We've got a packing line that sheds small litter: balled-up paper, label scraps, bottle caps. It lands in a strip of floor that people shouldn't keep stepping into. I'd like a small wheeled robot with an arm that somebody steers up to a piece, that picks it off the floor and drops it into a tray it carries. It's for our own automation team on this one line, so we need one this year. They'll build it, tinker with it and make their own spares.

It has to handle anything from a bottle cap lying flat to a 50 mm paper ball, up to 20 g a piece. The tray should hold at least 0.7 litre and 100 g. Parked, the whole thing must fit in 400 x 300 mm and go under a conveyor with 300 mm of room. Keep it under 1.25 kg so it can be lifted out one-handed. The floor is dry, smooth and level, and it must turn on the spot. Control is over a short-range wireless link, and it should sense something in front of it. It runs on a 7.4 V rechargeable supply. Swapping the cells must need no tools, and putting them in backwards mustn't kill anything. One switch on the outside stops every drive. A laptop must plug in by USB without taking covers off.

Our shop is a normal prototype shop: mills, lathes, printers, a saw, a laser, a press brake and welding. There are outside firms for castings, mouldings, circuit boards and gears, and the usual catalogues for fasteners, motors and electronics.

## Design

**What the floor asks of the arm**

The piece weighs 20 g, or 0.2 N, so strength is not the problem. The problem is getting fingers down to a bottle cap, then up and over a tray wall, with small cheap drives. I take 9 g hobby servos: 0.09 N m rated, 0.18 stalled, 180 degrees of travel. The question is whether an arm can be laid out to suit them.

The obvious arm has a servo at each joint. With two 80 mm links stretched level, the gripper (about 36 g) and its load hang some 185 mm from the shoulder, which is 0.10 N m. The links and two more servos out on the arm bring it to about 0.15. That is over the rating. So I keep the shoulder and elbow servos on the turret and work the forearm through a 36 mm crank and an 80 mm rod. The elbow servo then carries the forearm's moment, and the shoulder feels the outer weight much as if it hung at the elbow: 0.076 kg x 9.81 x 80 mm plus the upper arm's own 0.007 gives 0.067 N m, and the gripper's change of pitch brings it to about 0.07. The elbow needs about 0.048. Both are inside 0.09.

Two more linkages hold the gripper's pitch without a wrist servo. They run from turret to triangle by a rear rod, and from triangle to gripper by a front rod. If both were true parallelograms, the gripper would stay level, and that fails at the floor. The jaw drive's crank pin hangs 25.9 mm under the wrist and the jaws only 14.2, so the fingers would stop nearly 12 mm up and pass over a crown cap. I make the triangle's arm 44 mm, about 4 longer than the turret's side. The gripper is then near level with the upper arm raised and dips 18.7 degrees at the pick. With the upper arm 17 degrees under level and the forearm plumb, the wrist is 34.6 mm up. The tips reach 14.2 cos 18.7° + 63.5 sin 18.7° = 33.8 mm below it, so they pass about 0.8 mm over the floor.

**Jaws for a cap and a ball**

One servo drives the left jaw by a 10 mm crank and a bowed link. Twelve teeth of module 1.5 on each jaw make the right one mirror it. The tips open to 67 mm. At rated torque each tip presses 1.3 N when they stand 10 mm open, but only about 0.7 N on a 50 mm ball, where the levers are worse. At a friction of 0.3 that still holds 2 x 0.3 x 0.7 = 0.42 N, twice the load. The fingers are hollow and toothed, so the tips close beyond the ball's middle.

Bare acrylic tips would shut 0.7 mm apart and 1.1 mm up, and leave a flat label scrap lying. So a piece of soft rubber, cut from 0.8 mm sheet, is glued under the end of each finger and stands 0.34 mm past its inner edge. Shut, the two come within 0.7 - 2 x 0.34 = 0.02 mm, where a label is about 0.1 mm thick. At the pick they reach (14.2 + 0.8) cos 18.7° + 63.6 sin 18.7° = 34.6 mm below the wrist, which is just the floor. That is with the tips 18 mm apart. Shutting draws them back 1 mm and so lifts them 1 x sin 18.7° = 0.3 mm, clear of a label. For a label the upper arm must therefore go about 0.25 degrees lower, which takes the wrist down 80 cos 17° x sin 0.25° = 0.33 mm and sets the shut rubber on the floor.

**Where the tray goes**

A tray behind the arm would keep the robot narrow, but the base servo turns only 90 degrees each way from straight ahead. So the tray sits on the right flank, 113 x 209 x 39 mm, with its rim 121.5 mm up. The jaws' tips pass 27 mm above the rim in the dropping position. Inside it is about 110 x 197 x 37.5 mm, or 0.81 litre. Two 18 mm wings of the upper deck carry it on foam pads.

The base axis stands 15 mm ahead of the front axle, so tipping needs a look. At full reach about 0.17 kg acts some 110 mm ahead of that axle, against 0.9 kg about 60 mm behind it. That is roughly three to one in favour.

The tilting moment of about 0.15 N m must not go through a plastic servo spline. A PTFE ring, 47 mm outside and 36 inside, stands on the platform under the turret floor. It takes about 6 N at its edge and drags 6 x 0.1 x 23.5 mm = 0.014 N m, which the base servo can spare. Its height is faced to the gap measured at assembly, nominally 5.65 mm, because sheet thickness varies.

**Chassis**

Four geared motors with 65 mm wheels, each side driven as a pair, turn the robot on the spot without a steering joint. They push 4 x 0.04 / 0.0325 = 4.9 N at rated torque and twice that stalled. Scrubbing round at a friction of 0.6 may take about 5.3 N, so spot turns are short bursts above the rating. The motors hang under the lower deck between T-shaped brackets. The decks are waisted to 101 mm to clear the tyres and stand 30 mm apart on four brass hexagon posts, sawn, then drilled and tapped M3 on the lathe.

**One robot, flat pieces**

For one robot, tooling is out. Printing would do, but nearly everything here is a flat outline with holes, and the team wants to remake pieces quickly. So chassis and arm are laser-cut from 3 mm acrylic. A deck is about 0.03 m², which is 106 g in acrylic and 470 g in 2 mm steel. Two steel decks would use up most of the mass limit.

Acrylic sets its own rules. A thread in it is one diameter long, so no M3 screw is tightened against one; only the horns' small tapping screws are tightened in the sheet. Clamping screws go to the brass posts, through to nuts, or to nuts trapped in T-slots. The slot screws and the gripper's clamp screws take only 0.05 N m. Pivot holes are drilled to 3.1 mm for M3 screws. The jaws' screws are clamped to their plate by nuts. The others end in lock nuts, or in a tapped plate with a locking patch on the thread, eased back to leave 0.05 mm on each face of the link.

Tray and hood are folded from 1.5 mm card. The tray's end walls roll over the corner tabs and lock into the floor by tongues. The hood is held by hook-and-loop coins.

**Supply, boards and leads**

Two 18650 cells lie in an open-topped holder under the hood. Lift it off and they change by hand. Slotted walls in the holder stop a reversed cell from making contact, at the price that only button-top cells work, and a MOSFET on the shield blocks a reversed supply. All current from the cells passes a rocker switch on the left flank, between the wheels. The shield plugs onto a bought controller and gives every lead that reaches it a keyed socket. It is the one board made for this robot.

The wheel driver sits on the lower deck, with the upper deck and base plate cut away 6 mm round its heat sink. At 3.7 W and an estimated 20 K/W it runs 74 K over the room, near 100 °C. The control software must therefore hold the mean current to 1.2 A. Even so, a finger put through that opening while the cells are changed would be burnt. Before release the driver must give way to a MOSFET bridge module for 2 A a channel, which wastes far less; its mounting, its current sensing and a limit on the voltage to the 6 V motors have to be worked out.

The arm's three servo leads are tied to the rear strut and hang in a loop for the swing. The gripper's lead arches over the elbow. The USB lead stays plugged in and its free end lies in the tray.

**Building and servicing it**

Motors, wheels, posts and wheel driver go on the lower deck first. The upper deck is built up separately with platform, base servo, ring, holder and controller, then screwed to the posts. The turret grows from its floor: the left lever on its bracket, the web and the struts, then each side plate with its servo already bolted on. The gripper is built upside down on its collar and pinned to the wrist. Shield, leads, tray, cells and hood come last.

**Check against the request**

The changes due before release are not in the model yet: it still has the hot wheel driver in place of the MOSFET bridge module, and lacks the others named below.

- 20 g payload: met on servo ratings; grip on slippery litter to be tested.
- Cap to 50 mm ball: it fits on geometry, but 0.8 mm under the acrylic tips is less than play and servo error may take up, so picking up a cap is to be tested, with the rubber changed as for labels.
- Label scraps: the rubber tips shut to 0.02 mm, and at the floor if the upper arm goes 0.25 degrees lower than for a cap, so they can pinch a 0.1 mm label. That step is less than play and servo error may take up, so the rubber must become a longer lip that bends on the floor by more than that error, which has to be measured first. Whether they gather one that lies flat, and how much they drag on the jaws' servo, is to be tested.
- Tray: 0.81 litre, met, though the USB plug and the hood's lip take a little of it. 100 g: met; half of tray and load bends each wing to about 1 MPa, where acrylic bears some 10 for long.
- Parked size: 339 x 244 mm and about 255 high over the lead's arch, met.
- Mass: 0.95 kg budgeted; adding up the pieces and leads gives about 1.06. Met on either, to be weighed.
- Turning on the spot: to be tested on the real floor.
- Wireless link and sensing ahead: met by a Bluetooth module on the hood's ridge and an ultrasonic sensor on the nose.
- 7.4 V: not yet shown for the controller. It asks for at least 7 V, and gets less through its diode as the cells run down. The shield needs a small step-up converter there.
- Reversal, one stop switch, USB with covers on: met.
- Cells by hand: they need no tools, but it is a miss as long as the wheel driver's heat sink can burn the hand that changes them.
- One robot: met, with no tooling.

Some weak spots stay open. There are no brakes, so the arm sinks when the switch is thrown; it needs two balancing springs, one on the upper arm and one on the elbow crank, unless the buyer, who is still to be asked, can live with that. The pivots have no bushes and will wear; their life has to be worked out, and bushes fitted if it is short. Shoulder and elbow limit each other, and only software keeps them apart. With the forearm plumb, the last 7 degrees of shoulder travel would drive the fingers into the floor. With the base 10 to 35 degrees to the left and the forearm above level, the upper arm must stay within 25 degrees back, or the elbow rod brushes the hood. All these limits have to be built into the control software and tried on the arm before anyone steers it.

design.py (build123d, millimetres) builds the pieces and their assembly, and ends with product, the parts list, where each made piece names the folder of its shop programs. Its other words: bodies: what moves as one, the first standing still; joins: how the copies of a body hold; joints: a tree, each at 0 in the pose drawn; loops: pins that close a linkage; couples: gears, screws, belts and cables; rolls: how it runs on the floor; cables: drawn only; order: each copy with the way it comes from, and how far; show: about six seconds of the product at work; along: threaded on before the wire is fixed; carries: the load of its use; yearly: how many are made in a year; spec: the ratings, loads, sizes and flows of such a product; drives: what moves each axis; tools: tool points with their payload. Part 1 of 3:

FILE: design.py
"""Litter-picking robot: a four-wheel twin-deck chassis, a four-servo linkage arm, a card tray and a card hood."""

from math import acos, atan2, cos, degrees, pi, radians, sin, tan

from build123d import *


# ---------------------------------------------------------------- sheet and fasteners
SHEET = 3  # acrylic, for the chassis and the arm
CARD, CARD_RADIUS = 1.5, 1.5  # thickness, and inside radius of a fold
TAPE = 3  # foam tape under the tray
M3, M3_CORE, CLEAR = 3, 2.5, 3.3  # holes: tapped, drilled for the tap, and free
# A thread in the sheet is only one diameter long, so no screw is tightened against one: what clamps goes through to a nut, at 0.2 N m (M2: 0.08), with thread locker for plastics.
# The gripper's four clamp screws, the six screws to nuts in T-slots and the holder's two nylon screws take only 0.05 N m, with the same locker.
PIVOT_HOLE = 3.1  # drilled: a link turns on an M3 screw, which a nut keeps set, or else a locking patch in the tapped hole of the next plate
FIT = 0.2  # play of a tab in its slot
TIGHT = 0.02  # wheels, horns and plugs are push fits as sold, and are all drawn with this interference
GAP = 0.3  # between pieces that pass each other
PLAY = 0.05  # on each face of a link: its screw is run home and eased back a fifth of a turn
PIVOT_SCREWS = (6, 8, 12, 16, 20)  # lengths: short and usual into a tapped plate; through two plates, the jaws' stack and the right elbow to a nut
TAPPING_SCREWS = (6.5, 8)  # lengths of ST2.2: for the horns, and for the slide ring
LAYER = SHEET + PLAY
NUT_FLATS, NUT_HIGH, LOCK_NUT_HIGH = 5.5, 2.4, 4  # ISO 4032 and ISO 10511 M3
M2, M2_NUT = 2, (4, 1.6)  # ISO 4032 M2: flats, height
WASHER = (7, 0.5)  # ISO 7089 M3
NUT_DEPTH, SCREW_WAY = 3.5, 10  # from a plate's edge to its trapped nut, and to the end of the screw's slot

# ---------------------------------------------------------------- wheels and TT gearmotors
TYRE_D, TYRE_W, RIM_D = 65, 26, 52
TRACK, WHEELBASE = 132, 112
TREAD_BLOCKS, TREAD_DEPTH, SPOKES = 24, 1, 5
MOTOR_HIGH, MOTOR_WIDE = 22, 18.8  # TT gearmotor
MOTOR_NOSE, MOTOR_BOX, MOTOR_NECK, MOTOR_CAN, MOTOR_END = 11.2, 26, 37, 49, 52  # along it from the shaft
MOTOR_HOLES, MOTOR_HOLE_PITCH = 20.6, 17.5
SHAFT_D, SHAFT_FLATS, SHAFT_LONG, FLAT_LONG = 5.4, 3.7, 36.6, 7.4  # TT output shaft
DISC_D, DISC_THICK, DISC_SLOTS = 26, 3, 20
MOTOR_SCREW_LONG = 30  # with a button head, which the rim clears
BRACKET_W, BRACKET_HEAD, BRACKET_HEAD_HIGH, BRACKET_FOOT = 10, 16, 4, 4.5
AXLE_Z = TYRE_D / 2

# ---------------------------------------------------------------- decks
DECK_LONG, DECK_WIDE, WAIST = 260, 150, 101
EAR_Y, NOSE_BLEND = 95, (50, 121.5)
TAB_X, TAB_LONG = 72, 40
POST_X, POST_Y, POST_HIGH, POST_FLATS = 51, 101, 30, 5
POST_THREAD, POST_HOLE, POST_CHAMFER = 7, 9, 0.2
SLANT_SLOT = ((43, 114.5), (67, 100))
NOSE_HOLES, TAB_HOLES = ((7, 124), (57, 113), (64.5, 107)), ((66.5, 6.5),)
NOSE_SLOT_Y, NOSE_SLOT_LONG = 116, 60
EYE_Y, EYE_D = 99, 19  # the round hole in each nose but the upper deck's rear one
TIE_SLOT_Y, TIE_SLOT_X, TIE_SLOT = 91, (17, 25, 33), (3.5, 8)
NUT_RELIEF, DISC_RELIEF = (12, 13), (9, 18)  # in the lower deck, for the motors' upper nuts and slotted discs
WIRE_HOLE_D = 10
MOTOR_WIRES_X = 29  # the holes in the lower deck beside the wheel driver
LEAD_WAY, LEAD_WAY_AT = (12, 22), (37, 80)  # in the upper deck, wide enough for the plugs
WING_Y, WING_WIDE, WING_FROM, WING_TO = (0, -104), 18, -60, -138  # the upper deck's right tab and ear run on under the tray's middle
PANEL_X, PANEL_WIDE, PANEL_TAB = 59, 30, 12  # the switch's panel between the decks' left tabs
LOWER_Z = AXLE_Z + MOTOR_HIGH / 2
UPPER_Z = LOWER_Z + SHEET + POST_HIGH
DECK_TOP = UPPER_Z + SHEET
MOTOR_X = WAIST / 2 - SHEET - MOTOR_WIDE / 2
BRACKET_X = (MOTOR_X - MOTOR_WIDE / 2 - SHEET, MOTOR_X + MOTOR_WIDE / 2)  # inboard faces of the inner and outer bracket
BRACKET_Y = WHEELBASE / 2 - MOTOR_HOLES
DISC_X = MOTOR_X - SHAFT_LONG / 2

# ---------------------------------------------------------------- SG90 servo, heights from the face of its ears
SERVO_LONG, SERVO_WIDE, EAR_SPAN, EAR_THICK = 22.5, 12, 32, 2.5
SERVO_BOTTOM, SERVO_TOP, SERVO_CAP, SPLINE_TOP = 18.5, 4, 8, 11.7
SPLINE_D, SPLINE_TEETH, SPLINE_THREAD = 4.8, 20, 5
CASE_SCREW, CASE_HEAD, CASE_INSET = (16, 1), (2, 0.8), 1.7  # four screws close the case: length and diameter, the sunk head, and its place from the edges
LEAD_DEPTH, SERVO_CORE = 14.5, 1  # where the lead leaves the case; the diameter of its cores
HORN_THICK, HORN_HUB, HORN_LONG = 1.5, 7, 16.5
HORN_NEAR, HORN_FAR, HORN_PILOT = 8.5, 12.5, 1.7  # the horn's holes, opened out for ST2.2, and the pilot in the acrylic
SPLINE_CLEAR = 2.4  # for the M2 screw in the spline
WINDOW = (23, 12.5)
EAR_PITCH, EAR_HOLE, EAR_SCREW_LONG = 28, 2.2, 8  # two M2 screws with nuts bolt the base, shoulder and elbow servos to their plates by the ears
COLLAR, COLLAR_SCREW, LEAD_NOTCH = (38, 28), 10, (2, 5)
NUT_WAY = 33  # over the notches in the ends of a collar's window, which pass the lead and keep the ears' nuts from turning
COLLAR_STOP = (6, 3)  # each screw goes through a spacer, higher than the ears so that tightening cannot bend the collar, to a nut behind the plate
SHAFT_OFFSET = (SERVO_LONG - SERVO_WIDE) / 2
HORN_TOP = SPLINE_TOP + HORN_THICK

# ---------------------------------------------------------------- arm base
BASE_WIDE, BASE_FRONT, BASE_CORNER = 94, -121.5, 8
BASE_LONG = 140
AXIS_Y = -71
PLATFORM, PLATFORM_SCREWS, PLATFORM_SCREW_LONG, DIAMOND = 52, 44, 25, 51
PLATFORM_Y = AXIS_Y - SHAFT_OFFSET
PLATFORM_Z = UPPER_Z + PLATFORM_SCREW_LONG - SHEET
# A PTFE ring on the platform bears the turret's floor on whichever side the arm stands: 6 N at full reach, which drags 0.014 N m.
RING_D, RING_BORE, RING_CHAMFER, RING_POCKET = 47, 36, 0.3, (5, 2)  # the pocket clears the head of the front ear screw
RING_HIGH = SPLINE_TOP - 2 * SHEET - PLAY  # it is faced to the gap as measured with the horn home on its spline, less the play

# ---------------------------------------------------------------- turret: u forward from the base axis, v to the left, z up
TURRET_HALF = 24  # to the inner face of a side plate
SIDE_FRONT, SIDE_REAR, SIDE_BOTTOM, SIDE_TOP, SIDE_PEAK = 35, -27, 104, 152.5, 5
STRUT_U = (30, -22)
STRUT_TOP, STRUT_TAB, STRUT_SCREW_Z = 127, 4.5, 117
FLOOR_TABS, FLOOR_TAB = (-9, 17), 12
STRUT_DIP = 2.5  # in the top edge, where the upper arm comes down
BRIDGE = (14, 5)  # the bracket's arch over the base horn
BRACKET_TAB_Z, BRACKET_TAB, BRACKET_BACK, BRACKET_BOSS = 117, 8, 124, 6
TIE_V, TIE_SPAN, TIE_BAND, TIE_WAY = -6, 7, (2.5, 1), (2.2, 3)  # a cable tie through the rear strut holds the three moving leads
LEAD_TIE = Vector(-13, 133)  # a second one through the right side plate keeps the shoulder servo's lead above the tray's rim
SHOULDER = Vector(20.5, 138)
FLOOR_Z = PLATFORM_Z + SPLINE_TOP - SHEET

# ---------------------------------------------------------------- links
LINK, CRANK = 80, 36
BAR_W, LEVER_W, BOSS_D, HUB_D = 8, 11, 10, 13
WEB_FROM, WEB_TO, WEB_TABS, WEB_TAB = 11, 70, (16, 64), 6
WEB_SCREW_LEFT, WEB_SCREW_RIGHT = 48, 38
WEB_EYE, WEB_EYE_AT = (9, 9), 61.5
# The short sides of the two levelling linkages. The front one is a parallelogram. In the rear one the triangle's arm is 4 longer than the turret's side,
# so the gripper is level with the upper arm raised and dips as that comes down: by 19 degrees at the floor, where its fingertips are its lowest part.
FRONT_PIVOT, TRIANGLE_ARM = Vector(12, 18), 44
REAR_PIVOT = Vector(-30, 26)  # on the turret: forward and up enough for that dip, and for the rod to pass over the collar's nut
TRIANGLE_EYE, TRIANGLE_HOLLOWS = 4.5, (25, 50, 150)  # radius round its holes; of its front, top and rear edges
ROD_WASHER = (6, 1)  # between the rear rod and the side plate

# The left face of each plate across the arm.
V_CRANK = TURRET_HALF + 2 * SHEET - SPLINE_TOP
V_ELBOW_ROD = V_CRANK - LAYER
V_LEFT_FOREARM = V_ELBOW_ROD - LAYER
V_LEFT_LEVER = V_LEFT_FOREARM - LAYER
V_BRACKET = V_LEFT_LEVER - LAYER
V_RIGHT_LEVER = HORN_TOP - TURRET_HALF
V_RIGHT_FOREARM = V_RIGHT_LEVER - LAYER
V_TRIANGLE = V_RIGHT_FOREARM - LAYER
V_REAR_ROD = V_TRIANGLE - LAYER
WEB_W = V_LEFT_LEVER - SHEET - V_RIGHT_LEVER
GRIP_W = WEB_W + 2 * SHEET
FLUSH_W = GRIP_W - 2 * FIT  # of what ends in the faces over which the forearms pass
V_GRIP = V_LEFT_LEVER - GRIP_W / 2

# ---------------------------------------------------------------- gripper, from the middle of the servo's ears
GRIP_HALF_LONG, GRIP_SCREWS = 18.5, (14.5, 7.7)
MOUNT_BLOCK = 9
MOUNT_ARMS = 25.5  # they reach under the clamp screws' heads and nuts, and are cut to the thickness of the servo's ears as measured, within 0.05
TIP_RELIEF = (4, 0.5)  # in the collar, for the tips of the wrist screws
WRIST_RISE = 4  # the gripper hangs this far under the wrist pivot, and its jaws under a nut and washer each, so that they reach low litter
JAW_U, JAW_LOBE = 22.5, 4.5
MODULE, TEETH, PRESSURE_ANGLE, BACKLASH = 1.5, 12, 20, 0.3
FINGER_BACK = ((4, 5.5), (28, 4), (40, -6.5))
# The inner edge from the tip: hollow and toothed, so that the tip closes beyond the middle of a 50 mm ball
FINGER_TEETH = ((40, -9), (37.5, -9), (37, -7), (34, -6.5), (33.5, -4.5), (30.5, -4), (30, -2), (27, -2.5), (26, -1), (14, -2), (4, -4))
FINGER = FINGER_BACK + FINGER_TEETH
# Soft rubber under the end of each finger: the inner edges meet when the jaws are shut, and the rubber takes up the gap to the floor.
TIP_THICK, TIP_EDGE = 0.8, ((40, -9.34), (37.5, -9.32))
FINGER_TIP = ((30.5, 1.8), FINGER_BACK[-1], *TIP_EDGE, *FINGER_TEETH[2:6])
JAW_PIN = Vector(8, -5)
GRIP_CRANK, GRIP_LINK, LINK_BOW = 10, 33.5, 4  # 1.3 N at each tip from the servo's rated torque; the link bows round the horn's hub
SPACER_D = 7
JAW_V = MODULE * TEETH / 2
GRIP_PLATE_Z = -EAR_THICK / 2 - SHEET
STUD_FOOT = WASHER[1] + NUT_HIGH  # the jaws' pivots and the link's pin are studs, each clamped to its plate between a nut and washer and a second nut or its head
JAW_Z = GRIP_PLATE_Z - STUD_FOOT - LAYER
GRIP_CRANK_Z = -EAR_THICK / 2 - SPLINE_TOP
GRIP_LINK_Z = JAW_Z - STUD_FOOT - LAYER

# ---------------------------------------------------------------- pose, degrees
SWING, LEAN_BACK, FOREARM_DOWN, JAW_OPEN = 84, 18, 39, 7
JAW_SHUT, JAW_WIDEST = 0.5, 50  # the tips open to 67
UPPER_BACK, UPPER_DOWN, FOREARM_UP = 30, 24, 15  # ends of travel: the upper arm from upright and under level, the forearm over level
PICK_DOWN = 17  # with the upper arm so far under level and the forearm plumb, the fingertips pass 0.8 over the floor and shut 1.1 over it, their rubber just reaches it and shuts 0.3 over it, and the link's pin clears it by 3.5

# ---------------------------------------------------------------- tray and hood
TRAY_WIDE, TRAY_LONG, TRAY_HIGH, TRAY_FRONT = 113, 209, 39, -149
TRAY_TAB, TRAY_ROLL_GAP = 30, 0.5  # corner tabs inside the rolled end walls; from the inner leaf to the floor
TRAY_TONGUE, TRAY_TONGUE_X = 16, 28  # on each inner leaf, locked in slots of the floor
TRAY_PAD, TRAY_PAD_X = (66, 14), -103  # one on each wing, under the tray's middle
HOOD_FRONT, HOOD_LONG, RIDGE_Z, EAVE_X, EAVE_Z = -30, 206, 167, 83, 131
HOOD_PEAK, HOOD_RAKE = 14, 74  # the ridge runs on past the eaves at the rear; the raked edge's width on each roof panel
HOOD_FOOT, HOOD_LIP = 16, 15  # on the deck and inside the tray's wall
COIN_D, COIN = 10, 2  # hook-and-loop coins, so that the hood lifts off the boards
FOOT_COINS, LIP_COINS = ((63, -13), (63, 13), (62, 101)), (-15, 40)
HOOD_EAR_Y, HOOD_EAR, HOOD_EAR_GAP = 97, (9, 20), 24
RADIO_SLOT = (3.3, 15.5)
RADIO_Y, RADIO_PROUD = 112, 7
TRAY_Z = DECK_TOP + TAPE
TRAY_SIDE = -BASE_WIDE / 2 - GAP
TRAY_TAB_FROM, TRAY_TAB_TO = 2 * (CARD + CARD_RADIUS), TRAY_HIGH - 3 * CARD
LIP_TO = TRAY_FRONT + TRAY_LONG - 8  # the hood's lip stops short of the tray's rear wall
LIP_X, FOOT_Z = TRAY_SIDE - 1.5 * CARD - COIN, DECK_TOP + COIN + CARD / 2
# The hood's middle line across the robot: lip, right flap, right roof, left roof, left flap, foot.
HOOD_LINE = [Vector(LIP_X, TRAY_Z + TRAY_HIGH - HOOD_LIP), Vector(LIP_X, TRAY_Z + TRAY_HIGH + 2), Vector(-EAVE_X - 3, EAVE_Z - 1),
             Vector(0, RIDGE_Z), Vector(EAVE_X, EAVE_Z), Vector(TAB_X, FOOT_Z), Vector(TAB_X - HOOD_FOOT, FOOT_Z)]

# ---------------------------------------------------------------- electrics
PCB, PITCH, PIN = 1.6, 2.54, 0.64
SONAR, SONAR_Z, SONAR_Y = (45, 20), 51, -131  # HC-SR04
EYE_PITCH, TRANSDUCER_D, TRANSDUCER_LONG = 26, 16, 12
SONAR_PAD = (55, 16, 6)
DUPONT_HIGH = 14
RADIO = (15.5, 37)  # HC-05
UNO, UNO_AT = (68.6, 53.3), (-40, 67)  # Arduino Uno R3
UNO_HOLES = ((13.97, 2.54), (66.04, 7.62), (66.04, 35.56))
UNO_ROWS = ((10, 18.8, 50.8), (8, 45.72, 50.8), (8, 27.94, 2.54), (6, 50.8, 2.54))  # pins, and the first one's place
UNO_SOCKET, PIN_STRIP, USB_Y = 8.5, 2.5, 38.1
SHIELD_FROM, SHIELD_CORNER = 13, 2  # the shield begins behind the USB socket
SERVO_SOCKETS = ((19, 9), (28.5, 9), (38, 9), (47.5, 9))  # base, shoulder, elbow, grip
SONAR_SOCKET, RADIO_SOCKET, SIGNAL_SOCKET = (60, 9), (27, 44), (53, 44)
POWER_SOCKETS = ((63, 19), (63, 32))  # cells, driver
KK_SIZE, XH_WIDE, VH_SIZE = (7.6, 5.8, 3.2), 5.8, (7.9, 8.5, 3.2)  # Molex KK 254, JST XH and JST VH headers
VH_HOLE, VH_PINS = 1.7, (3.96, 0.55)  # JST VH: pitch, and from the middle of the header
HEADER_PIN, PLUG_TOP = 7, 14
DRIVER, DRIVER_HOLES, DRIVER_Y = 43, 37, -4  # L298N module, on the lower deck between its motors
SINK_WIDE, SINK_FROM, SINK_HIGH = 23, 6, 24  # its heat sink, which reaches from there to the board's edge
VENT_GAP = 6  # the upper deck and the base plate are cut away this far round the heat sink
HOLDER, HOLDER_WALL, HOLDER_Y, HOLDER_SCREWS = (77, 41, 17), 1.5, 42.5, 43  # for two 18650 cells, open side up under the hood
CELL_D, CELL_LONG, CELL_BAY, CELL_PITCH = 18.4, 65, 18.7, 19.3  # 18650 cell
CONTACT_RIVET, STUD_D = 3, 5
GUARD_SLOT, GUARD_PROUD = 8, 0.8  # the holder's plus studs lie behind slotted walls, which pass a cell's button and stop its flat end
SWITCH_Y, SWITCH_Z, SWITCH_BODY = 4, 65, (19, 12.7, 11)  # KCD1 rocker, facing out between the left wheels
SWITCH_TAG, SWITCH_TAG_PITCH, SPADE = (0.8, 4.8, 6.1), 7, (3.2, 7, 15)  # 4.8 mm tabs and their push-on receptacles
USB_PLUG_AT = (-109, 29)
BOARD_Z, DRIVER_Z = DECK_TOP + SHEET, LOWER_Z + 2 * SHEET
SHIELD_Z = BOARD_Z + PCB + UNO_SOCKET + PIN_STRIP

# The crumpled paper in the jaws as one solid, ring by ring: height, middle (u, v), half length, half width
WAD = ((-25, 50, 0, 11, 9), (-16, 52, 0, 13, 10), (-8, 52, 0, 13, 10), (1, 48, 0, 11, 9), (10, 47, -2, 12, 9), (20, 47, -3, 12, 11), (30, 48, -4, 12, 11),
       (40, 50, -4, 14, 11), (49, 50, -6, 14, 11), (56, 48, -7, 9, 8), (64, 47, -8, 11, 9), (70, 47, -8, 7, 4))
WAD_FOOT = -17

BOTTOM = (Align.CENTER, Align.CENTER, Align.MIN)
CORNER = (Align.MIN, Align.MIN)


# ================================================================ helpers
def polar(length, angle):
    return Vector(length * cos(radians(angle)), length * sin(radians(angle)))


def heading(way):
    return degrees(atan2(way.Y, way.X))


def meet(a, from_a, b, from_b, side=1):
    """The point at these distances from a and b, on the left (1) or the right (-1) of the way from a to b."""
    span = (b - a).length
    return a + polar(from_a, heading(b - a) + side * degrees(acos((from_a**2 + span**2 - from_b**2) / (2 * from_a * span))))


def fourfold(*points):
    return [(sx * x, sy * y) for x, y in points for sx in (1, -1) for sy in (1, -1)]


def holes(diameter, *points):
    with Locations(*points):
        Circle(diameter / 2, mode=Mode.SUBTRACT)


def slots(length, width, *points):
    """Slots for tabs of this size."""
    with Locations(*points):
        Rectangle(length + FIT, width + FIT, mode=Mode.SUBTRACT)


def bar(start, end, width):
    SlotCenterPoint(((start + end) / 2, 0), (end, 0), width)


def nut_trap(edge, inward):
    """A T-slot that runs in from a point of the edge, for an M3 x 12 screw and its nut."""
    with Locations(Location(edge, inward)):
        Rectangle(SCREW_WAY, CLEAR, align=(Align.MIN, Align.CENTER), mode=Mode.SUBTRACT)
        with Locations((NUT_DEPTH, 0)):
            Rectangle(NUT_HIGH + FIT, NUT_FLATS + FIT, align=(Align.MIN, Align.CENTER), mode=Mode.SUBTRACT)


def servo_window(x, y):
    """The window for an SG90, and the holes for the screws of its ears and its collar."""
    with Locations((x, y)):
        Rectangle(*WINDOW, mode=Mode.SUBTRACT)
    holes(EAR_HOLE, *[(x + along, y) for along in plus_minus(EAR_PITCH)])
    holes(CLEAR, (x, y + COLLAR_SCREW), (x, y - COLLAR_SCREW))


def tie_slots(at, angle=0):
    with Locations(Location(at, angle)):
        with GridLocations(TIE_SPAN, 1, 2, 1):
            Rectangle(*TIE_WAY, mode=Mode.SUBTRACT)


def block(x, y, z, mode=Mode.ADD):
    """A box between two values of x, of y and of z."""
    with Locations((min(x), min(y), min(z))):
        Box(abs(x[1] - x[0]), abs(y[1] - y[0]), abs(z[1] - z[0]), align=Align.MIN, mode=mode)


def peg(diameter, z, at=(0, 0), mode=Mode.ADD):
    """An upright cylinder between two values of z."""
    with Locations((*at, min(z))):
        Cylinder(diameter / 2, abs(z[1] - z[0]), align=BOTTOM, mode=mode)


def plus_minus(size):
    return (-size / 2, size / 2)


# ================================================================ chassis
PLATFORM_POINTS = [(x, PLATFORM_Y + y) for x, y in fourfold((PLATFORM_SCREWS / 2, PLATFORM_SCREWS / 2))]
UNO_POINTS = [(UNO_AT[0] + x, UNO_AT[1] + y) for x, y in UNO_HOLES]
DRIVER_POINTS = [(x, DRIVER_Y + y) for x, y in fourfold((DRIVER_HOLES / 2, DRIVER_HOLES / 2))]
HOLDER_POINTS = [(x, HOLDER_Y) for x in plus_minus(HOLDER_SCREWS)]


def vent(origin_y=0):
    """The opening over the wheel driver's heat sink."""
    with Locations((0, DRIVER_Y - (SINK_FROM + DRIVER / 2) / 2 - origin_y)):
        RectangleRounded(SINK_WIDE + 2 * VENT_GAP, DRIVER / 2 - SINK_FROM + 2 * VENT_GAP, VENT_GAP, mode=Mode.SUBTRACT)


def deck_blank(wings=()):
    """What the two decks share: round noses with ears, a waist for the wheels, side tabs, slots and holes."""
    with BuildSketch() as blank:
        with BuildLine():
            nose = ThreePointArc((-NOSE_BLEND[0], NOSE_BLEND[1]), (0, DECK_LONG / 2), NOSE_BLEND)
            ear = TangentArc(NOSE_BLEND, (DECK_WIDE / 2, EAR_Y), tangent=nose % 1)
            side = Polyline((DECK_WIDE / 2, EAR_Y), (WAIST / 2, EAR_Y), (WAIST / 2, TAB_LONG / 2), (TAB_X, TAB_LONG / 2), (TAB_X, 0))
            mirror([ear, side], Plane.YZ)
            mirror(about=Plane.XZ)
        make_face()
        fillet([v for v in blank.vertices() if abs(abs(v.Y) - EAR_Y) < 0.01 or abs(abs(v.Y) - TAB_LONG / 2) < 0.01], SHEET / 2)
        for y in wings:
            with Locations((WING_TO, y)):
                RectangleRounded(WING_FROM - WING_TO, WING_WIDE, SHEET, align=(Align.MIN, Align.CENTER))
        for inner, outer in zip(fourfold(SLANT_SLOT[0]), fourfold(SLANT_SLOT[1])):
            SlotCenterPoint((Vector(inner) + Vector(outer)) / 2, outer, SHEET, mode=Mode.SUBTRACT)
        holes(SHEET, *fourfold(*NOSE_HOLES, *TAB_HOLES))
        holes(CLEAR, *fourfold((POST_X, POST_Y)))
        holes(EYE_D, (0, -EYE_Y))
        slots(SHEET, PANEL_TAB, (PANEL_X + SHEET / 2, SWITCH_Y))
        with Locations((0, -NOSE_SLOT_Y)):
            SlotOverall(NOSE_SLOT_LONG, SHEET, mode=Mode.SUBTRACT)
    return blank.sketch


def make_lower_deck():
    with BuildPart() as deck:
        with BuildSketch():
            add(deck_blank())
            holes(EYE_D, (0, EYE_Y))
            with Locations((0, NOSE_SLOT_Y)):
                SlotOverall(NOSE_SLOT_LONG, SHEET, mode=Mode.SUBTRACT)
            with Locations(*fourfold(*[(x, TIE_SLOT_Y) for x in TIE_SLOT_X])):
                Rectangle(*TIE_SLOT, mode=Mode.SUBTRACT)
            slots(SHEET, BRACKET_W, *fourfold(*[(x + SHEET / 2, BRACKET_Y) for x in BRACKET_X]))
            slots(*NUT_RELIEF, *fourfold((BRACKET_X[0] - NUT_RELIEF[0] / 2, BRACKET_Y)))
            slots(*DISC_RELIEF, *fourfold((DISC_X, WHEELBASE / 2)))
            holes(WIRE_HOLE_D, (MOTOR_WIRES_X, 0), (-MOTOR_WIRES_X, 0))
            holes(CLEAR, *DRIVER_POINTS)
        extrude(amount=SHEET)
    return deck.part


def make_upper_deck():
    with BuildPart() as deck:
        with BuildSketch():
            add(deck_blank(WING_Y))
            holes(CLEAR, *PLATFORM_POINTS, *UNO_POINTS, *HOLDER_POINTS)
            vent()
            with Locations(LEAD_WAY_AT):
                RectangleRounded(*LEAD_WAY, SHEET, mode=Mode.SUBTRACT)
        extrude(amount=SHEET)
    return deck.part


def make_switch_panel():
    """It stands on the lower deck with a tab in each deck; its origin is in the middle of its foot."""
    with BuildPart() as panel:
        with BuildSketch():
            Rectangle(PANEL_WIDE, POST_HIGH - FIT, align=(Align.CENTER, Align.MIN))
            with Locations((0, POST_HIGH / 2)):
                Rectangle(PANEL_TAB, POST_HIGH + 2 * (SHEET - FIT))
            slots(*SWITCH_BODY[:2], (0, SWITCH_Z - LOWER_Z - SHEET))  # KCD1 rocker switch
        extrude(amount=SHEET)
    return panel.part


def make_post():
    with BuildPart() as post:
        with BuildSketch():
            RegularPolygon(POST_FLATS / 2, 6, major_radius=False)
        extrude(amount=POST_HIGH)
        with Locations(Plane.XY.offset(POST_HIGH), Plane.XY.reverse()):
            CounterSinkHole(M3 / 2, M3 / 2 + POST_CHAMFER, POST_THREAD, 90)
            Hole(M3_CORE / 2, POST_HOLE)
    return post.part


def make_motor_bracket():
    """A T that hangs through the lower deck; its origin is at the height of the axle."""
    neck = MOTOR_HIGH / 2 + SHEET
    foot = -MOTOR_HOLE_PITCH / 2 - BRACKET_FOOT
    with BuildPart() as bracket:
        with BuildSketch() as tee:
            with Locations((0, foot)):
                Rectangle(BRACKET_W, neck - foot, align=(Align.CENTER, Align.MIN))
            with Locations((0, neck)):
                Rectangle(BRACKET_HEAD, BRACKET_HEAD_HIGH, align=(Align.CENTER, Align.MIN))
            rows = tee.vertices().group_by(Axis.Y)
            fillet(rows[0] + rows[-1], 2)
            holes(CLEAR, *[(0, y) for y in plus_minus(MOTOR_HOLE_PITCH)])
        extrude(amount=SHEET)
    return bracket.part


def make_pad(length, width, thickness):
    with BuildPart() as pad:
        with BuildSketch():
            RectangleRounded(length, width, 1)
        extrude(amount=thickness)
    return pad.part


def make_sonar_pad():
    return make_pad(*SONAR_PAD)


def make_tray_pad():
    return make_pad(*TRAY_PAD, TAPE)


def make_spacer():
    with BuildPart() as spacer:
        with BuildSketch():
            Circle(SPACER_D / 2)
            holes(CLEAR, (0, 0))
        extrude(amount=SHEET)
    return spacer.part


# ================================================================ card
def folded(points):
    """The section of card that is folded along this middle line."""
    with BuildSketch() as section:
        with BuildLine() as line:
            FilletPolyline(*points, radius=CARD_RADIUS + CARD / 2)
        trace(line.edges(), CARD)
    return section.sketch


TRAY_LOCKS = fourfold((TRAY_TONGUE_X, TRAY_LONG / 2 - 2 * (CARD + CARD_RADIUS) + CARD / 2))
TRAY_SLOT = (TRAY_TONGUE + 2 * FIT, CARD + 2 * FIT)


def make_tray():
    """A roll-end tray: the end walls are folded over the side walls' corner tabs, and tongues on their inner leaves snap into the floor."""
    fold = CARD + CARD_RADIUS
    side, end = TRAY_WIDE / 2 - CARD / 2, TRAY_LONG / 2 - CARD / 2
    wall_end = TRAY_LONG / 2 - CARD - FIT - fold
    with BuildPart() as tray:
        with BuildSketch(Plane.XZ):
            add(folded([(-side, TRAY_HIGH), (-side, CARD / 2), (side, CARD / 2), (side, TRAY_HIGH)]))
        extrude(amount=wall_end, both=True)
        with BuildSketch(Plane.YZ):
            add(folded([(0, CARD / 2), (end, CARD / 2), (end, TRAY_HIGH - fold)]))
            with Locations((TRAY_LONG / 2 - fold, TRAY_HIGH - fold)):
                Circle(fold)
                Circle(CARD_RADIUS, mode=Mode.SUBTRACT)
                with Locations((-fold, 0)):
                    Rectangle(fold + CARD_RADIUS, fold, align=(Align.MIN, Align.MAX), mode=Mode.SUBTRACT)
                    Rectangle(CARD, TRAY_HIGH - fold - CARD - TRAY_ROLL_GAP, align=(Align.MIN, Align.MAX))
            mirror(about=Plane.YZ)
        extrude(amount=TRAY_WIDE / 2 - fold, both=True)
        with BuildSketch(Plane.XY.offset(TRAY_TAB_FROM)):
            add(folded([(side, wall_end - fold), (side, end - CARD - FIT), (side - TRAY_TAB, end - CARD - FIT)]))
            mirror(about=Plane.YZ)
            mirror(about=Plane.XZ)
        extrude(amount=TRAY_TAB_TO - TRAY_TAB_FROM)
        with BuildSketch():
            with Locations(*TRAY_LOCKS):
                Rectangle(*TRAY_SLOT)
        extrude(amount=CARD, mode=Mode.SUBTRACT)
        with BuildSketch():
            with Locations(*TRAY_LOCKS):
                Rectangle(TRAY_TONGUE, CARD)
        extrude(amount=CARD + TRAY_ROLL_GAP)
    return tray.part


def hood_fold(k):
    """The fold at corner k of the hood's middle line: its angle, and how far from the corner it begins."""
    turn = (heading(HOOD_LINE[k + 1] - HOOD_LINE[k]) - heading(HOOD_LINE[k] - HOOD_LINE[k - 1]) + 180) % 360 - 180
    return turn, (CARD_RADIUS + CARD / 2) * tan(radians(abs(turn)) / 2)


def hood_panel(k, toward, y):
    """A plane in the middle of the card, where the fold at corner k ends: x runs on toward the next corner named."""
    way = (HOOD_LINE[toward] - HOOD_LINE[k]).normalized()
    at = HOOD_LINE[k] + way * hood_fold(k)[1]
    return Plane((at.X, y, at.Y), (way.X, 0, way.Y), (-way.Y, 0, way.X))


def make_hood():
    """A ridged roof with a flap under each eave; its origin is on the floor under its front edge."""
    ear_y = HOOD_EAR_Y - HOOD_FRONT
    with BuildPart() as hood:
        with BuildSketch(Plane.XZ):
            add(folded(HOOD_LINE))
        extrude(amount=-HOOD_LONG)
        with BuildSketch(Plane.XZ.offset(-HOOD_LONG)):
            add(folded([HOOD_LINE[3] + (HOOD_LINE[eave] - HOOD_LINE[3]).normalized() * (hood_fold(3)[1] + HOOD_RAKE) if eave else HOOD_LINE[3] for eave in (2, 0, 4)]))
        extrude(amount=-HOOD_PEAK)
        for eave in (2, 4):
            with BuildSketch(hood_panel(3, eave, HOOD_LONG)):
                Polygon((0, HOOD_PEAK), (HOOD_RAKE, 0), (HOOD_RAKE, HOOD_PEAK), align=None)
            extrude(amount=CARD, both=True, mode=Mode.SUBTRACT)
        with BuildSketch(hood_panel(1, 2, LIP_TO - HOOD_FRONT).offset(-CARD)):  # behind the tray's side wall the lip is cut away
            Rectangle(HOOD_LIP, HOOD_LONG, align=(Align.MAX, Align.MIN))
        extrude(amount=2 * HOOD_LIP, mode=Mode.SUBTRACT)
        with BuildSketch(hood_panel(2, 1, ear_y)):  # the right flap is parted where the ear stands out
            Rectangle(EAVE_X, HOOD_EAR_GAP)
        extrude(amount=CARD, both=True, mode=Mode.SUBTRACT)
        with BuildSketch(hood_panel(2, 3, ear_y)):
            Rectangle(HOOD_EAR[0], HOOD_EAR_GAP, align=(Align.MAX, Align.CENTER))
        extrude(amount=4 * CARD, both=True, mode=Mode.SUBTRACT)
        with BuildSketch(hood_panel(2, 3, ear_y)) as ear:
            Rectangle(*HOOD_EAR, align=(Align.MAX, Align.CENTER))
            fillet(ear.sketch_local.vertices().group_by(Axis.X)[0], HOOD_EAR[0] / 2)
        extrude(amount=CARD / 2, both=True)
        for eave in (2, 4):  # a slot along the ridge for the radio's socket
            with BuildSketch(hood_panel(3, eave, RADIO_Y - HOOD_FRONT)):
                with Locations((RADIO_SLOT[0] / 2 - hood_fold(3)[1], 0)):
                    Rectangle(RADIO_SLOT[0] - 1, RADIO_SLOT[1], align=(Align.MAX, Align.CENTER))
            extrude(amount=CARD, both=True, mode=Mode.SUBTRACT)
    return hood.part


# ================================================================ arm base and turret
RING_POINTS = [(0, y) for y in plus_minus((RING_D + RING_BORE) / 2)]
EAR_POINTS = [(x - SHAFT_OFFSET, 0) for x in plus_minus(EAR_PITCH)]  # from a servo's shaft


def make_base_plate():
    """Its origin is under the middle of the platform."""
    with BuildPart() as plate:
        with BuildSketch():
            with Locations((0, BASE_FRONT - PLATFORM_Y)):
                RectangleRounded(BASE_WIDE, BASE_LONG, BASE_CORNER, align=(Align.CENTER, Align.MIN))
            RectangleRounded(DIAMOND, DIAMOND, 2, rotation=45, mode=Mode.SUBTRACT)
            holes(CLEAR, *fourfold((PLATFORM_SCREWS / 2, PLATFORM_SCREWS / 2)))
            vent(PLATFORM_Y)
        extrude(amount=SHEET)
    return plate.part


def make_platform():
    with BuildPart() as platform:
        with BuildSketch():
            RectangleRounded(PLATFORM, PLATFORM, 2)
            servo_window(0, 0)
            holes(M3, *fourfold((PLATFORM_SCREWS / 2, PLATFORM_SCREWS / 2)))
            holes(SPLINE_CLEAR, *[(SHAFT_OFFSET + x, y) for x, y in RING_POINTS])
        extrude(amount=SHEET)
    return platform.part


def make_slide_ring():
    """Two screws hold it on the platform, round the base servo's shaft."""
    with BuildPart() as ring:
        with BuildSketch():
            Circle(RING_D / 2)
            holes(RING_BORE, (0, 0))
        extrude(amount=RING_HIGH)
        chamfer(ring.edges().group_by(Axis.Z)[-1], RING_CHAMFER)
        with BuildSketch():
            SlotCenterPoint(Vector(EAR_POINTS[0]) / 2, EAR_POINTS[0], RING_POCKET[0])
        extrude(amount=RING_POCKET[1], mode=Mode.SUBTRACT)
        with Locations(*RING_POINTS):
            Hole(HORN_PILOT / 2)
    return ring.part


def make_collar():
    with BuildPart() as collar:
        with BuildSketch():
            SlotOverall(*COLLAR)
            Rectangle(*WINDOW, mode=Mode.SUBTRACT)
            Rectangle(NUT_WAY, M2_NUT[0] + FIT, mode=Mode.SUBTRACT)
            holes(CLEAR, (0, COLLAR_SCREW), (0, -COLLAR_SCREW))
        extrude(amount=SHEET)
    return collar.part


def make_turret_floor():
    """The base horn lies fore and aft on it, so that its two screws are spaced against the arm's weight."""
    with BuildPart() as floor:
        with BuildSketch():
            with Locations((sum(STRUT_U) / 2, 0)):
                Rectangle(STRUT_U[0] - STRUT_U[1] - SHEET - FIT, 2 * TURRET_HALF)
            with Locations(*[(u, 0) for u in FLOOR_TABS]):
                Rectangle(FLOOR_TAB, 2 * (TURRET_HALF + SHEET))
            holes(HORN_HUB + FIT, (0, 0))
            holes(HORN_PILOT, (HORN_FAR, 0), (-HORN_FAR, 0))
        extrude(amount=SHEET)
    return floor.part


STRUT_TABS_Z = (FLOOR_Z + STRUT_TAB / 2, STRUT_TOP - STRUT_TAB / 2)


def side_plate_cuts():
    servo_window(SHOULDER.X - SHAFT_OFFSET, SHOULDER.Y)
    slots(FLOOR_TAB, SHEET, *[(u, FLOOR_Z + SHEET / 2) for u in FLOOR_TABS])
    slots(SHEET, STRUT_TAB, *[(u, z) for u in STRUT_U for z in STRUT_TABS_Z])
    holes(CLEAR, *[(u, STRUT_SCREW_Z) for u in STRUT_U])


def make_left_side():
    with BuildPart() as plate:
        with BuildSketch():
            with Locations((SIDE_REAR, SIDE_BOTTOM)):
                RectangleRounded(SIDE_FRONT - SIDE_REAR, SIDE_TOP - SIDE_BOTTOM, 2, align=CORNER)
            side_plate_cuts()
        extrude(amount=SHEET)
    return plate.part


def make_right_side():
    """It rises to a peak that carries the rear rod."""
    pivot = SHOULDER + REAR_PIVOT
    with BuildPart() as plate:
        with BuildSketch() as outline:
            Polygon((SIDE_REAR, SIDE_BOTTOM), (SIDE_FRONT, SIDE_BOTTOM), (SIDE_FRONT, SIDE_TOP - 2), (0, SIDE_TOP + SIDE_PEAK),
                    pivot + Vector(BAR_W / 2, SIDE_PEAK), pivot + Vector(-BAR_W / 2, SIDE_PEAK), (SIDE_REAR, SIDE_TOP + 2), align=None)
            fillet(outline.vertices(), 2)
            side_plate_cuts()
            tie_slots(LEAD_TIE, 90)
            holes(M3, pivot)
        extrude(amount=SHEET)
    return plate.part


def make_strut():
    with BuildPart() as strut:
        with BuildSketch():
            with Locations((0, FLOOR_Z)):
                Rectangle(2 * TURRET_HALF, STRUT_TOP - FLOOR_Z, align=(Align.CENTER, Align.MIN))
            with Locations(*[(0, z) for z in STRUT_TABS_Z]):
                Rectangle(2 * (TURRET_HALF + SHEET), STRUT_TAB)
            with Locations((V_GRIP, STRUT_TOP)):
                RectangleRounded(GRIP_W + 2 * SHEET, 2 * STRUT_DIP, 1.5, mode=Mode.SUBTRACT)
            nut_trap((-TURRET_HALF, STRUT_SCREW_Z), 0)
            nut_trap((TURRET_HALF, STRUT_SCREW_Z), 180)
            slots(SHEET, BRACKET_TAB, (V_BRACKET - SHEET / 2, BRACKET_TAB_Z))
            tie_slots((TIE_V, STRUT_SCREW_Z))
        extrude(amount=SHEET)
    return strut.part


def make_pivot_bracket():
    """It stands on the turret floor between the struts and carries the left lever."""
    front, rear, foot = STRUT_U[0] - SHEET / 2, STRUT_U[1] + SHEET / 2, FLOOR_Z + SHEET
    with BuildPart() as bracket:
        with BuildSketch():
            Polygon((rear, foot), (front, foot), (front, BRACKET_BACK), SHOULDER + polar(BRACKET_BOSS, 10), SHOULDER + polar(BRACKET_BOSS, 140), (6, BRACKET_BACK + 4), (rear, BRACKET_BACK), align=None)
            with Locations(SHOULDER):
                Circle(BRACKET_BOSS)
            with Locations((sum(STRUT_U) / 2, BRACKET_TAB_Z)):
                Rectangle(front - rear + 2 * SHEET, BRACKET_TAB)
            with Locations((0, foot)):
                RectangleRounded(BRIDGE[0], 2 * BRIDGE[1], 2, mode=Mode.SUBTRACT)
            holes(M3, SHOULDER)
        extrude(amount=SHEET)
    return bracket.part


# ================================================================ links
def triangle_tail(upper_angle):
    """From the elbow to the triangle's rear eye, with the upper arm rising by this angle."""
    elbow = polar(LINK, upper_angle)
    return meet(elbow, TRIANGLE_ARM, REAR_PIVOT, LINK, -1) - elbow


UPPER_ANGLE, FOREARM_ANGLE = 90 + LEAN_BACK, -FOREARM_DOWN  # from forward, rising
TRIANGLE_TAIL = triangle_tail(UPPER_ANGLE)
PICK_DIP = heading(TRIANGLE_TAIL) - heading(triangle_tail(-PICK_DOWN))
PICK_Z = SHOULDER.Y - LINK * sin(radians(PICK_DOWN)) - LINK  # of the wrist


def make_left_lever():
    with BuildPart() as lever:
        with BuildSketch():
            bar(0, LINK, LEVER_W)
            holes(PIVOT_HOLE, (0, 0))
            holes(CLEAR, (WEB_SCREW_LEFT, 0))
            holes(M3, (LINK, 0))
            slots(WEB_TAB, SHEET, *[(x, 0) for x in WEB_TABS])
        extrude(amount=SHEET)
    return lever.part


def make_right_lever():
    """It lies on the face of the shoulder servo's horn."""
    with BuildPart() as lever:
        with BuildSketch():
            bar(0, LINK, LEVER_W)
            holes(SPLINE_CLEAR, (0, 0))
            holes(HORN_PILOT, (HORN_NEAR, 0))
            holes(CLEAR, (WEB_SCREW_RIGHT, 0))
            holes(PIVOT_HOLE, (LINK, 0))
            slots(WEB_TAB, SHEET, *[(x, 0) for x in WEB_TABS])
        extrude(amount=SHEET)
    return lever.part


def make_web():
    with BuildPart() as web:
        with BuildSketch():
            with Locations((WEB_FROM, 0)):
                Rectangle(WEB_TO - WEB_FROM, WEB_W, align=(Align.MIN, Align.CENTER))
            with Locations(*[(x, 0) for x in WEB_TABS]):
                Rectangle(WEB_TAB, FLUSH_W)
            nut_trap((WEB_SCREW_LEFT, WEB_W / 2), -90)
            nut_trap((WEB_SCREW_RIGHT, -WEB_W / 2), 90)
            with Locations((WEB_EYE_AT, 0)):
                RectangleRounded(*WEB_EYE, 2, mode=Mode.SUBTRACT)
        extrude(amount=SHEET)
    return web.part


def make_elbow_crank():
    """The horn's hub passes through it."""
    with BuildPart() as crank:
        with BuildSketch():
            bar(0, CRANK, BAR_W)
            Circle(HUB_D / 2)
            holes(HORN_HUB + FIT, (0, 0))
            holes(HORN_PILOT, (HORN_FAR, 0))
            holes(PIVOT_HOLE, (CRANK, 0))
        extrude(amount=SHEET)
    return crank.part


def make_rod(far_hole=M3):
    with BuildPart() as rod:
        with BuildSketch():
            bar(0, LINK, BAR_W)
            holes(PIVOT_HOLE, (0, 0))
            holes(far_hole, (LINK, 0))
        extrude(amount=SHEET)
    return rod.part


def make_front_rod():
    """The screw at its top goes through to a lock nut."""
    return make_rod(PIVOT_HOLE)


def make_left_forearm():
    with BuildPart() as forearm:
        with BuildSketch():
            bar(-CRANK, LINK, BAR_W)
            Circle(BOSS_D / 2)
            holes(PIVOT_HOLE, (0, 0), (LINK, 0))
            holes(M3, (-CRANK, 0))
        extrude(amount=SHEET)
    return forearm.part


def make_right_forearm():
    with BuildPart() as forearm:
        with BuildSketch():
            bar(0, LINK, BAR_W)
            Circle(BOSS_D / 2)
            holes(PIVOT_HOLE, (0, 0), (LINK, 0))
        extrude(amount=SHEET)
    return forearm.part


def make_triangle():
    """Three eyes, joined by hollow edges."""
    eyes = [Vector(0, 0), FRONT_PIVOT, TRIANGLE_TAIL]
    centres = [meet(eyes[k], r + TRIANGLE_EYE, eyes[(k + 1) % 3], r + TRIANGLE_EYE, -1) for k, r in enumerate(TRIANGLE_HOLLOWS)]
    touch = lambda eye, centre: eye + (centre - eye).normalized() * TRIANGLE_EYE
    with BuildPart() as triangle:
        with BuildSketch():
            with BuildLine():
                for k, radius in enumerate(TRIANGLE_HOLLOWS):
                    after = (k + 1) % 3
                    edge = RadiusArc(touch(eyes[k], centres[k]), touch(eyes[after], centres[k]), radius)
                    TangentArc(edge @ 1, touch(eyes[after], centres[after]), tangent=edge % 1)
            make_face()
            holes(PIVOT_HOLE, *eyes)
        extrude(amount=SHEET)
    return triangle.part


# ================================================================ gripper
GRIP_FRONT, GRIP_REAR = [[(end * GRIP_SCREWS[0], side * GRIP_SCREWS[1]) for side in (1, -1)] for end in (1, -1)]
JAW_PIVOTS = [(JAW_U, JAW_V), (JAW_U, -JAW_V)]


def gripper_cuts():
    Rectangle(*WINDOW, mode=Mode.SUBTRACT)
    slots(MOUNT_BLOCK, SHEET, (0, (GRIP_W - SHEET + FIT) / 2), (0, -(GRIP_W - SHEET + FIT) / 2))
    holes(CLEAR, *GRIP_FRONT, *GRIP_REAR)


def make_grip_collar():
    with BuildPart() as collar:
        with BuildSketch():
            RectangleRounded(2 * GRIP_HALF_LONG, FLUSH_W, 3)
            gripper_cuts()
            with Locations(*[(0, v) for v in plus_minus(WEB_W)]):
                Rectangle(TIP_RELIEF[0], 2 * TIP_RELIEF[1], mode=Mode.SUBTRACT)
            with Locations((WINDOW[0] / 2, 0)):
                Rectangle(2 * LEAD_NOTCH[0], LEAD_NOTCH[1], mode=Mode.SUBTRACT)
        extrude(amount=SHEET)
    return collar.part


def make_grip_plate():
    with BuildPart() as plate:
        with BuildSketch():
            with Locations((-GRIP_HALF_LONG, 0)):
                RectangleRounded(GRIP_HALF_LONG + JAW_U + 3, FLUSH_W, 3, align=(Align.MIN, Align.CENTER))
            with Locations(*JAW_PIVOTS):
                Circle(JAW_LOBE)
            gripper_cuts()
            holes(PIVOT_HOLE, *JAW_PIVOTS)
        extrude(amount=SHEET)
    return plate.part


def mount_cross():
    """A block with an eye for the wrist pivot, and two arms that are clamped beside the servo's ears."""
    with Locations((0, GRIP_PLATE_Z)):
        Rectangle(MOUNT_BLOCK, WRIST_RISE - GRIP_PLATE_Z, align=(Align.CENTER, Align.MIN))
    with Locations((0, WRIST_RISE)):
        Circle(MOUNT_BLOCK / 2)
    Rectangle(MOUNT_ARMS, EAR_THICK)


def make_left_mount():
    with BuildPart() as mount:
        with BuildSketch():
            mount_cross()
            holes(M3, (0, WRIST_RISE))
        extrude(amount=SHEET)
    return mount.part


def make_right_mount():
    """Its horn takes the front rod."""
    wrist = Vector(0, WRIST_RISE)
    with BuildPart() as mount:
        with BuildSketch():
            mount_cross()
            with Locations(Location(wrist, heading(FRONT_PIVOT))):
                bar(0, FRONT_PIVOT.length, BAR_W - 1)
            with Locations(wrist + FRONT_PIVOT):
                Circle(BAR_W / 2)
            holes(M3, wrist, wrist + FRONT_PIVOT)
        extrude(amount=SHEET)
    return mount.part


def jaw_wheel(first):
    """Involute teeth, each flank drawn as one arc; the first tooth stands at this angle."""
    base, tip, root = JAW_V * cos(radians(PRESSURE_ANGLE)), JAW_V + 0.9 * MODULE, JAW_V - 1.25 * MODULE
    involute = lambda r: degrees(tan(acos(base / r)) - acos(base / r))
    half = lambda r: degrees((pi * MODULE - BACKLASH) / 4 / JAW_V) + involute(JAW_V) - involute(r)
    with BuildSketch() as wheel:
        with BuildLine():
            for k in range(TEETH):
                at = first + k * 360 / TEETH
                for side in (-1, 1):
                    Line(polar(root, at + side * half(base)), polar(base, at + side * half(base)))
                    ThreePointArc(*[polar(r, at + side * half(r)) for r in (base, (base + tip) / 2, tip)])
                Line(polar(tip, at - half(tip)), polar(tip, at + half(tip)))
                Line(polar(root, at + half(base)), polar(root, at + 360 / TEETH - half(base)))
        make_face()
    return wheel.sketch


def make_left_jaw():
    with BuildPart() as jaw:
        with BuildSketch():
            add(jaw_wheel(0))
            Polygon(*reversed(FINGER), align=None)
            with Locations(Location((0, 0), heading(JAW_PIN))):
                bar(0, JAW_PIN.length, SPACER_D)
            holes(PIVOT_HOLE, (0, 0), JAW_PIN)
        extrude(amount=SHEET)
    return jaw.part


def make_right_jaw():
    with BuildPart() as jaw:
        with BuildSketch():
            add(jaw_wheel(180 / TEETH))
            Polygon(*[(x, -y) for x, y in FINGER], align=None)
            holes(PIVOT_HOLE, (0, 0))
        extrude(amount=SHEET)
    return jaw.part

def make_finger_tip():
    """It is glued under the left finger, and turned over under the right one."""
    with BuildPart() as tip:
        with BuildSketch():
            Polygon(*reversed(FINGER_TIP), align=None)
        extrude(amount=TIP_THICK)
    return tip.part


def make_grip_crank():
    """The horn's hub passes through it; the horn lies along one arm, and the other takes the link."""
    with BuildPart() as crank:
        with BuildSketch():
            bar(0, GRIP_CRANK, BAR_W)
            with Locations(Location((0, 0), -90)):
                bar(0, HORN_FAR, BAR_W)
            Circle(HUB_D / 2)
            holes(HORN_HUB + FIT, (0, 0))
            holes(HORN_PILOT, (0, -HORN_FAR))
            holes(PIVOT_HOLE, (GRIP_CRANK, 0))
        extrude(amount=SHEET)
    return crank.part


def make_grip_link():
    with BuildPart() as link:
        with BuildSketch():
            with BuildLine(mode=Mode.PRIVATE):
                middle = SagittaArc((0, 0), (GRIP_LINK, 0), -LINK_BOW)
            SlotArc(middle, BAR_W)
            holes(PIVOT_HOLE, (0, 0), (GRIP_LINK, 0))
        extrude(amount=SHEET)
    return link.part


def make_shield():
    """The bare board; its origin is that of the Uno under it."""
    with BuildPart() as board:
        with BuildSketch():
            with Locations((SHIELD_FROM, 0)):
                RectangleRounded(UNO[0] - SHIELD_FROM, UNO[1], SHIELD_CORNER, align=CORNER)
            holes(VH_HOLE, *[(x + along, y + VH_PINS[1]) for x, y in POWER_SOCKETS for along in plus_minus(VH_PINS[0])])
        extrude(amount=PCB)
    return board.part


# ================================================================ bought: fasteners
def make_screw(length, d=3, head=5.6, high=2.4):
    """A pan head with a cross recess (ISO 7045)."""
    with BuildPart() as screw:
        peg(head, (0, high))
        fillet(screw.edges().sort_by(Axis.Z)[-1], 0.55 * high)
        with BuildSketch(Plane.XY.offset(high)):
            Rectangle(0.55 * head, 0.13 * head)
            Rectangle(0.13 * head, 0.55 * head)
        extrude(amount=-0.55 * high, mode=Mode.SUBTRACT)
        peg(d, (-length, 0))
        chamfer(screw.edges().sort_by(Axis.Z)[0], 0.12 * d)
    return screw.part


def make_button_screw(length):
    """ISO 7380 M3."""
    with BuildPart() as screw:
        with BuildSketch(Plane.XZ):
            with BuildLine():
                Polyline((1.3, 1.65), (0, 1.65), (0, -length), (M3 / 2, -length), (M3 / 2, 0), (2.85, 0), (2.85, 0.3))
                RadiusArc((2.85, 0.3), (1.3, 1.65), -3)
            make_face()
        revolve(axis=Axis.Z)
        with BuildSketch(Plane.XY.offset(1.65)):
            RegularPolygon(1, 6, major_radius=False)
        extrude(amount=-1.1, mode=Mode.SUBTRACT)
    return screw.part


def make_nut(d=M3, flats=NUT_FLATS, high=NUT_HIGH, locking=False):
    with BuildPart() as nut:
        with BuildSketch():
            RegularPolygon(flats / 2, 6, major_radius=False)
            holes(d, (0, 0))
        extrude(amount=high)
        if locking:
            peg(5.2, (NUT_HIGH, LOCK_NUT_HIGH))
            peg(M3, (NUT_HIGH, LOCK_NUT_HIGH), mode=Mode.SUBTRACT)
            fillet(nut.edges().group_by(Axis.Z)[-1].sort_by(SortBy.RADIUS)[-1], 0.5)
    return nut.part


def make_washer(outside, thickness):
    with BuildPart() as ring:
        with BuildSketch():
            Circle(outside / 2)
            holes(3.2, (0, 0))
        extrude(amount=thickness)
    return ring.part


def make_coin():
    with BuildPart() as coin:
        peg(COIN_D, (0, COIN))
    return coin.part


def make_cable_tie(ribbons):
    """Drawn tight round the web between two slots and so many leads; its origin is in the middle of the web, its head toward +x."""
    (wide, thick), inside = TIE_BAND, TIE_SPAN - TIE_WAY[0]
    with BuildPart() as tie:
        with BuildSketch():
            with Locations((-ribbons * SERVO_CORE / 2, 0)):
                RectangleRounded(SHEET + ribbons * SERVO_CORE + 2 * thick, inside + 2 * thick, thick)
                Rectangle(SHEET + ribbons * SERVO_CORE, inside, mode=Mode.SUBTRACT)
        extrude(amount=wide / 2, both=True)
        block((SHEET / 2, SHEET / 2 + 4), plus_minus(4), plus_minus(4.5))
    return tie.part


# ================================================================ bought: servos
CASE_POINTS = [(x - SHAFT_OFFSET, y) for x, y in fourfold((SERVO_LONG / 2 - CASE_INSET, SERVO_WIDE / 2 - CASE_INSET))]
CASE_SEAT = CASE_HEAD[1] - SERVO_BOTTOM


def spline(diameter=SPLINE_D):
    Polygon(*[polar(diameter / 2 - 0.25 * (k % 2), k * 180 / SPLINE_TEETH) for k in range(2 * SPLINE_TEETH)], align=None)


def make_servo_case():
    middle = -SHAFT_OFFSET
    with BuildPart() as case:
        with BuildSketch(Plane.XY.offset(-SERVO_BOTTOM)):
            with Locations((middle, 0)):
                RectangleRounded(SERVO_LONG, SERVO_WIDE, 0.8)
        extrude(amount=SERVO_BOTTOM + SERVO_TOP)
        with BuildSketch():
            with Locations((middle, 0)):
                RectangleRounded(EAR_SPAN, SERVO_WIDE, 0.8)
            holes(EAR_HOLE, *EAR_POINTS)
        extrude(amount=-EAR_THICK)
        peg(SERVO_WIDE - 0.2, (SERVO_TOP, SERVO_CAP))
        peg(5.5, (SERVO_TOP, SERVO_CAP), (-SERVO_WIDE / 2, 0))
        peg(SPLINE_D + 0.1, (SERVO_TOP, SERVO_CAP), mode=Mode.SUBTRACT)
        for at in CASE_POINTS:
            peg(CASE_HEAD[0] + FIT, (-SERVO_BOTTOM, CASE_SEAT), at, Mode.SUBTRACT)
            peg(CASE_SCREW[1], (CASE_SEAT, CASE_SEAT + CASE_SCREW[0]), at, Mode.SUBTRACT)
        with BuildSketch(Plane.XY.offset(5 - SERVO_BOTTOM)):  # the seam of the bottom cover
            with Locations((middle, 0)):
                Rectangle(SERVO_LONG + 1, SERVO_WIDE + 1)
                RectangleRounded(SERVO_LONG - 0.4, SERVO_WIDE - 0.4, 0.6, mode=Mode.SUBTRACT)
        extrude(amount=0.3, mode=Mode.SUBTRACT)
    return case.part


def make_servo_output():
    with BuildPart() as output:
        peg(SPLINE_D, (SERVO_TOP, SERVO_CAP + GAP))
        with BuildSketch(Plane.XY.offset(SERVO_CAP + GAP)):
            spline()
        extrude(amount=SPLINE_TOP - SERVO_CAP - GAP)
        peg(2, (SPLINE_TOP - SPLINE_THREAD, SPLINE_TOP), mode=Mode.SUBTRACT)
    return output.part


def make_horn(arms):
    with BuildPart() as horn:
        with BuildSketch(Plane.XY.offset(SPLINE_TOP)):
            with PolarLocations(0, arms):
                Polygon((0, -3), (HORN_LONG - 2, -2), (HORN_LONG - 2, 2), (0, 3), align=None)
            with PolarLocations(HORN_LONG - 2, arms):
                Circle(2)
            for radius in (HORN_NEAR, HORN_FAR):
                with PolarLocations(radius, arms):
                    Circle(SPLINE_CLEAR / 2, mode=Mode.SUBTRACT)
        extrude(amount=HORN_THICK)
        peg(HORN_HUB, (SERVO_CAP + 0.4, HORN_TOP))
        with BuildSketch(Plane.XY.offset(SERVO_CAP)):
            spline(SPLINE_D - TIGHT)
        extrude(amount=SPLINE_TOP - SERVO_CAP, mode=Mode.SUBTRACT)
        peg(SPLINE_CLEAR, (SPLINE_TOP, HORN_TOP), mode=Mode.SUBTRACT)
    return horn.part


# ================================================================ bought: gearmotors and wheels, about the shaft
def shaft_flats():
    """The bore that is pushed onto a TT shaft."""
    Circle((SHAFT_D - TIGHT) / 2)
    Rectangle(SHAFT_D, SHAFT_FLATS - TIGHT, mode=Mode.INTERSECT)


def make_gearbox():
    with BuildPart() as case:
        with BuildSketch() as outline:
            with Locations((-MOTOR_NOSE, 0)):
                Rectangle(MOTOR_NOSE + MOTOR_BOX, MOTOR_HIGH, align=(Align.MIN, Align.CENTER))
            fillet(outline.vertices().group_by(Axis.X)[0], 5)
            holes(SHAFT_D + 0.1, (0, 0))
            holes(3.1, *[(MOTOR_HOLES, y) for y in plus_minus(MOTOR_HOLE_PITCH)])
        extrude(amount=MOTOR_WIDE / 2, both=True)
        with BuildSketch(Plane.YZ.offset(MOTOR_BOX)):
            Circle(MOTOR_HIGH / 2)
            Rectangle(MOTOR_HIGH, MOTOR_WIDE - 1.5, mode=Mode.INTERSECT)
        extrude(amount=MOTOR_NECK - MOTOR_BOX)
        block((-MOTOR_NOSE - 5, -MOTOR_NOSE), plus_minus(5), plus_minus(2.5))
        peg(2.8, plus_minus(3), (-MOTOR_NOSE - 2.5, 0), Mode.SUBTRACT)
    return case.part


def make_motor_can():
    with BuildPart() as can:
        with BuildSketch(Plane.YZ.offset(MOTOR_NECK)):
            Circle(10)
            Rectangle(20, 15, mode=Mode.INTERSECT)
        extrude(amount=MOTOR_CAN - MOTOR_NECK)
        with BuildSketch(Plane.YZ.offset(MOTOR_CAN)):
            Circle(5)
        extrude(amount=MOTOR_END - MOTOR_CAN)
        for y in plus_minus(14):  # solder tags
            block((MOTOR_CAN, MOTOR_END), (y - 0.2, y + 0.2), plus_minus(2))
    return can.part


def make_motor_shaft():
    with BuildPart() as shaft:
        peg(SHAFT_D, plus_minus(SHAFT_LONG))
        for end in (1, -1):
            shoulder = end * (SHAFT_LONG / 2 - FLAT_LONG)
            peg(SHAFT_D + 1.6, (end * (MOTOR_WIDE / 2 + 0.1), shoulder))
            for side in (1, -1):
                block(plus_minus(SHAFT_D), (side * SHAFT_FLATS / 2, side * SHAFT_D), (shoulder, end * SHAFT_LONG), Mode.SUBTRACT)
    return shaft.part
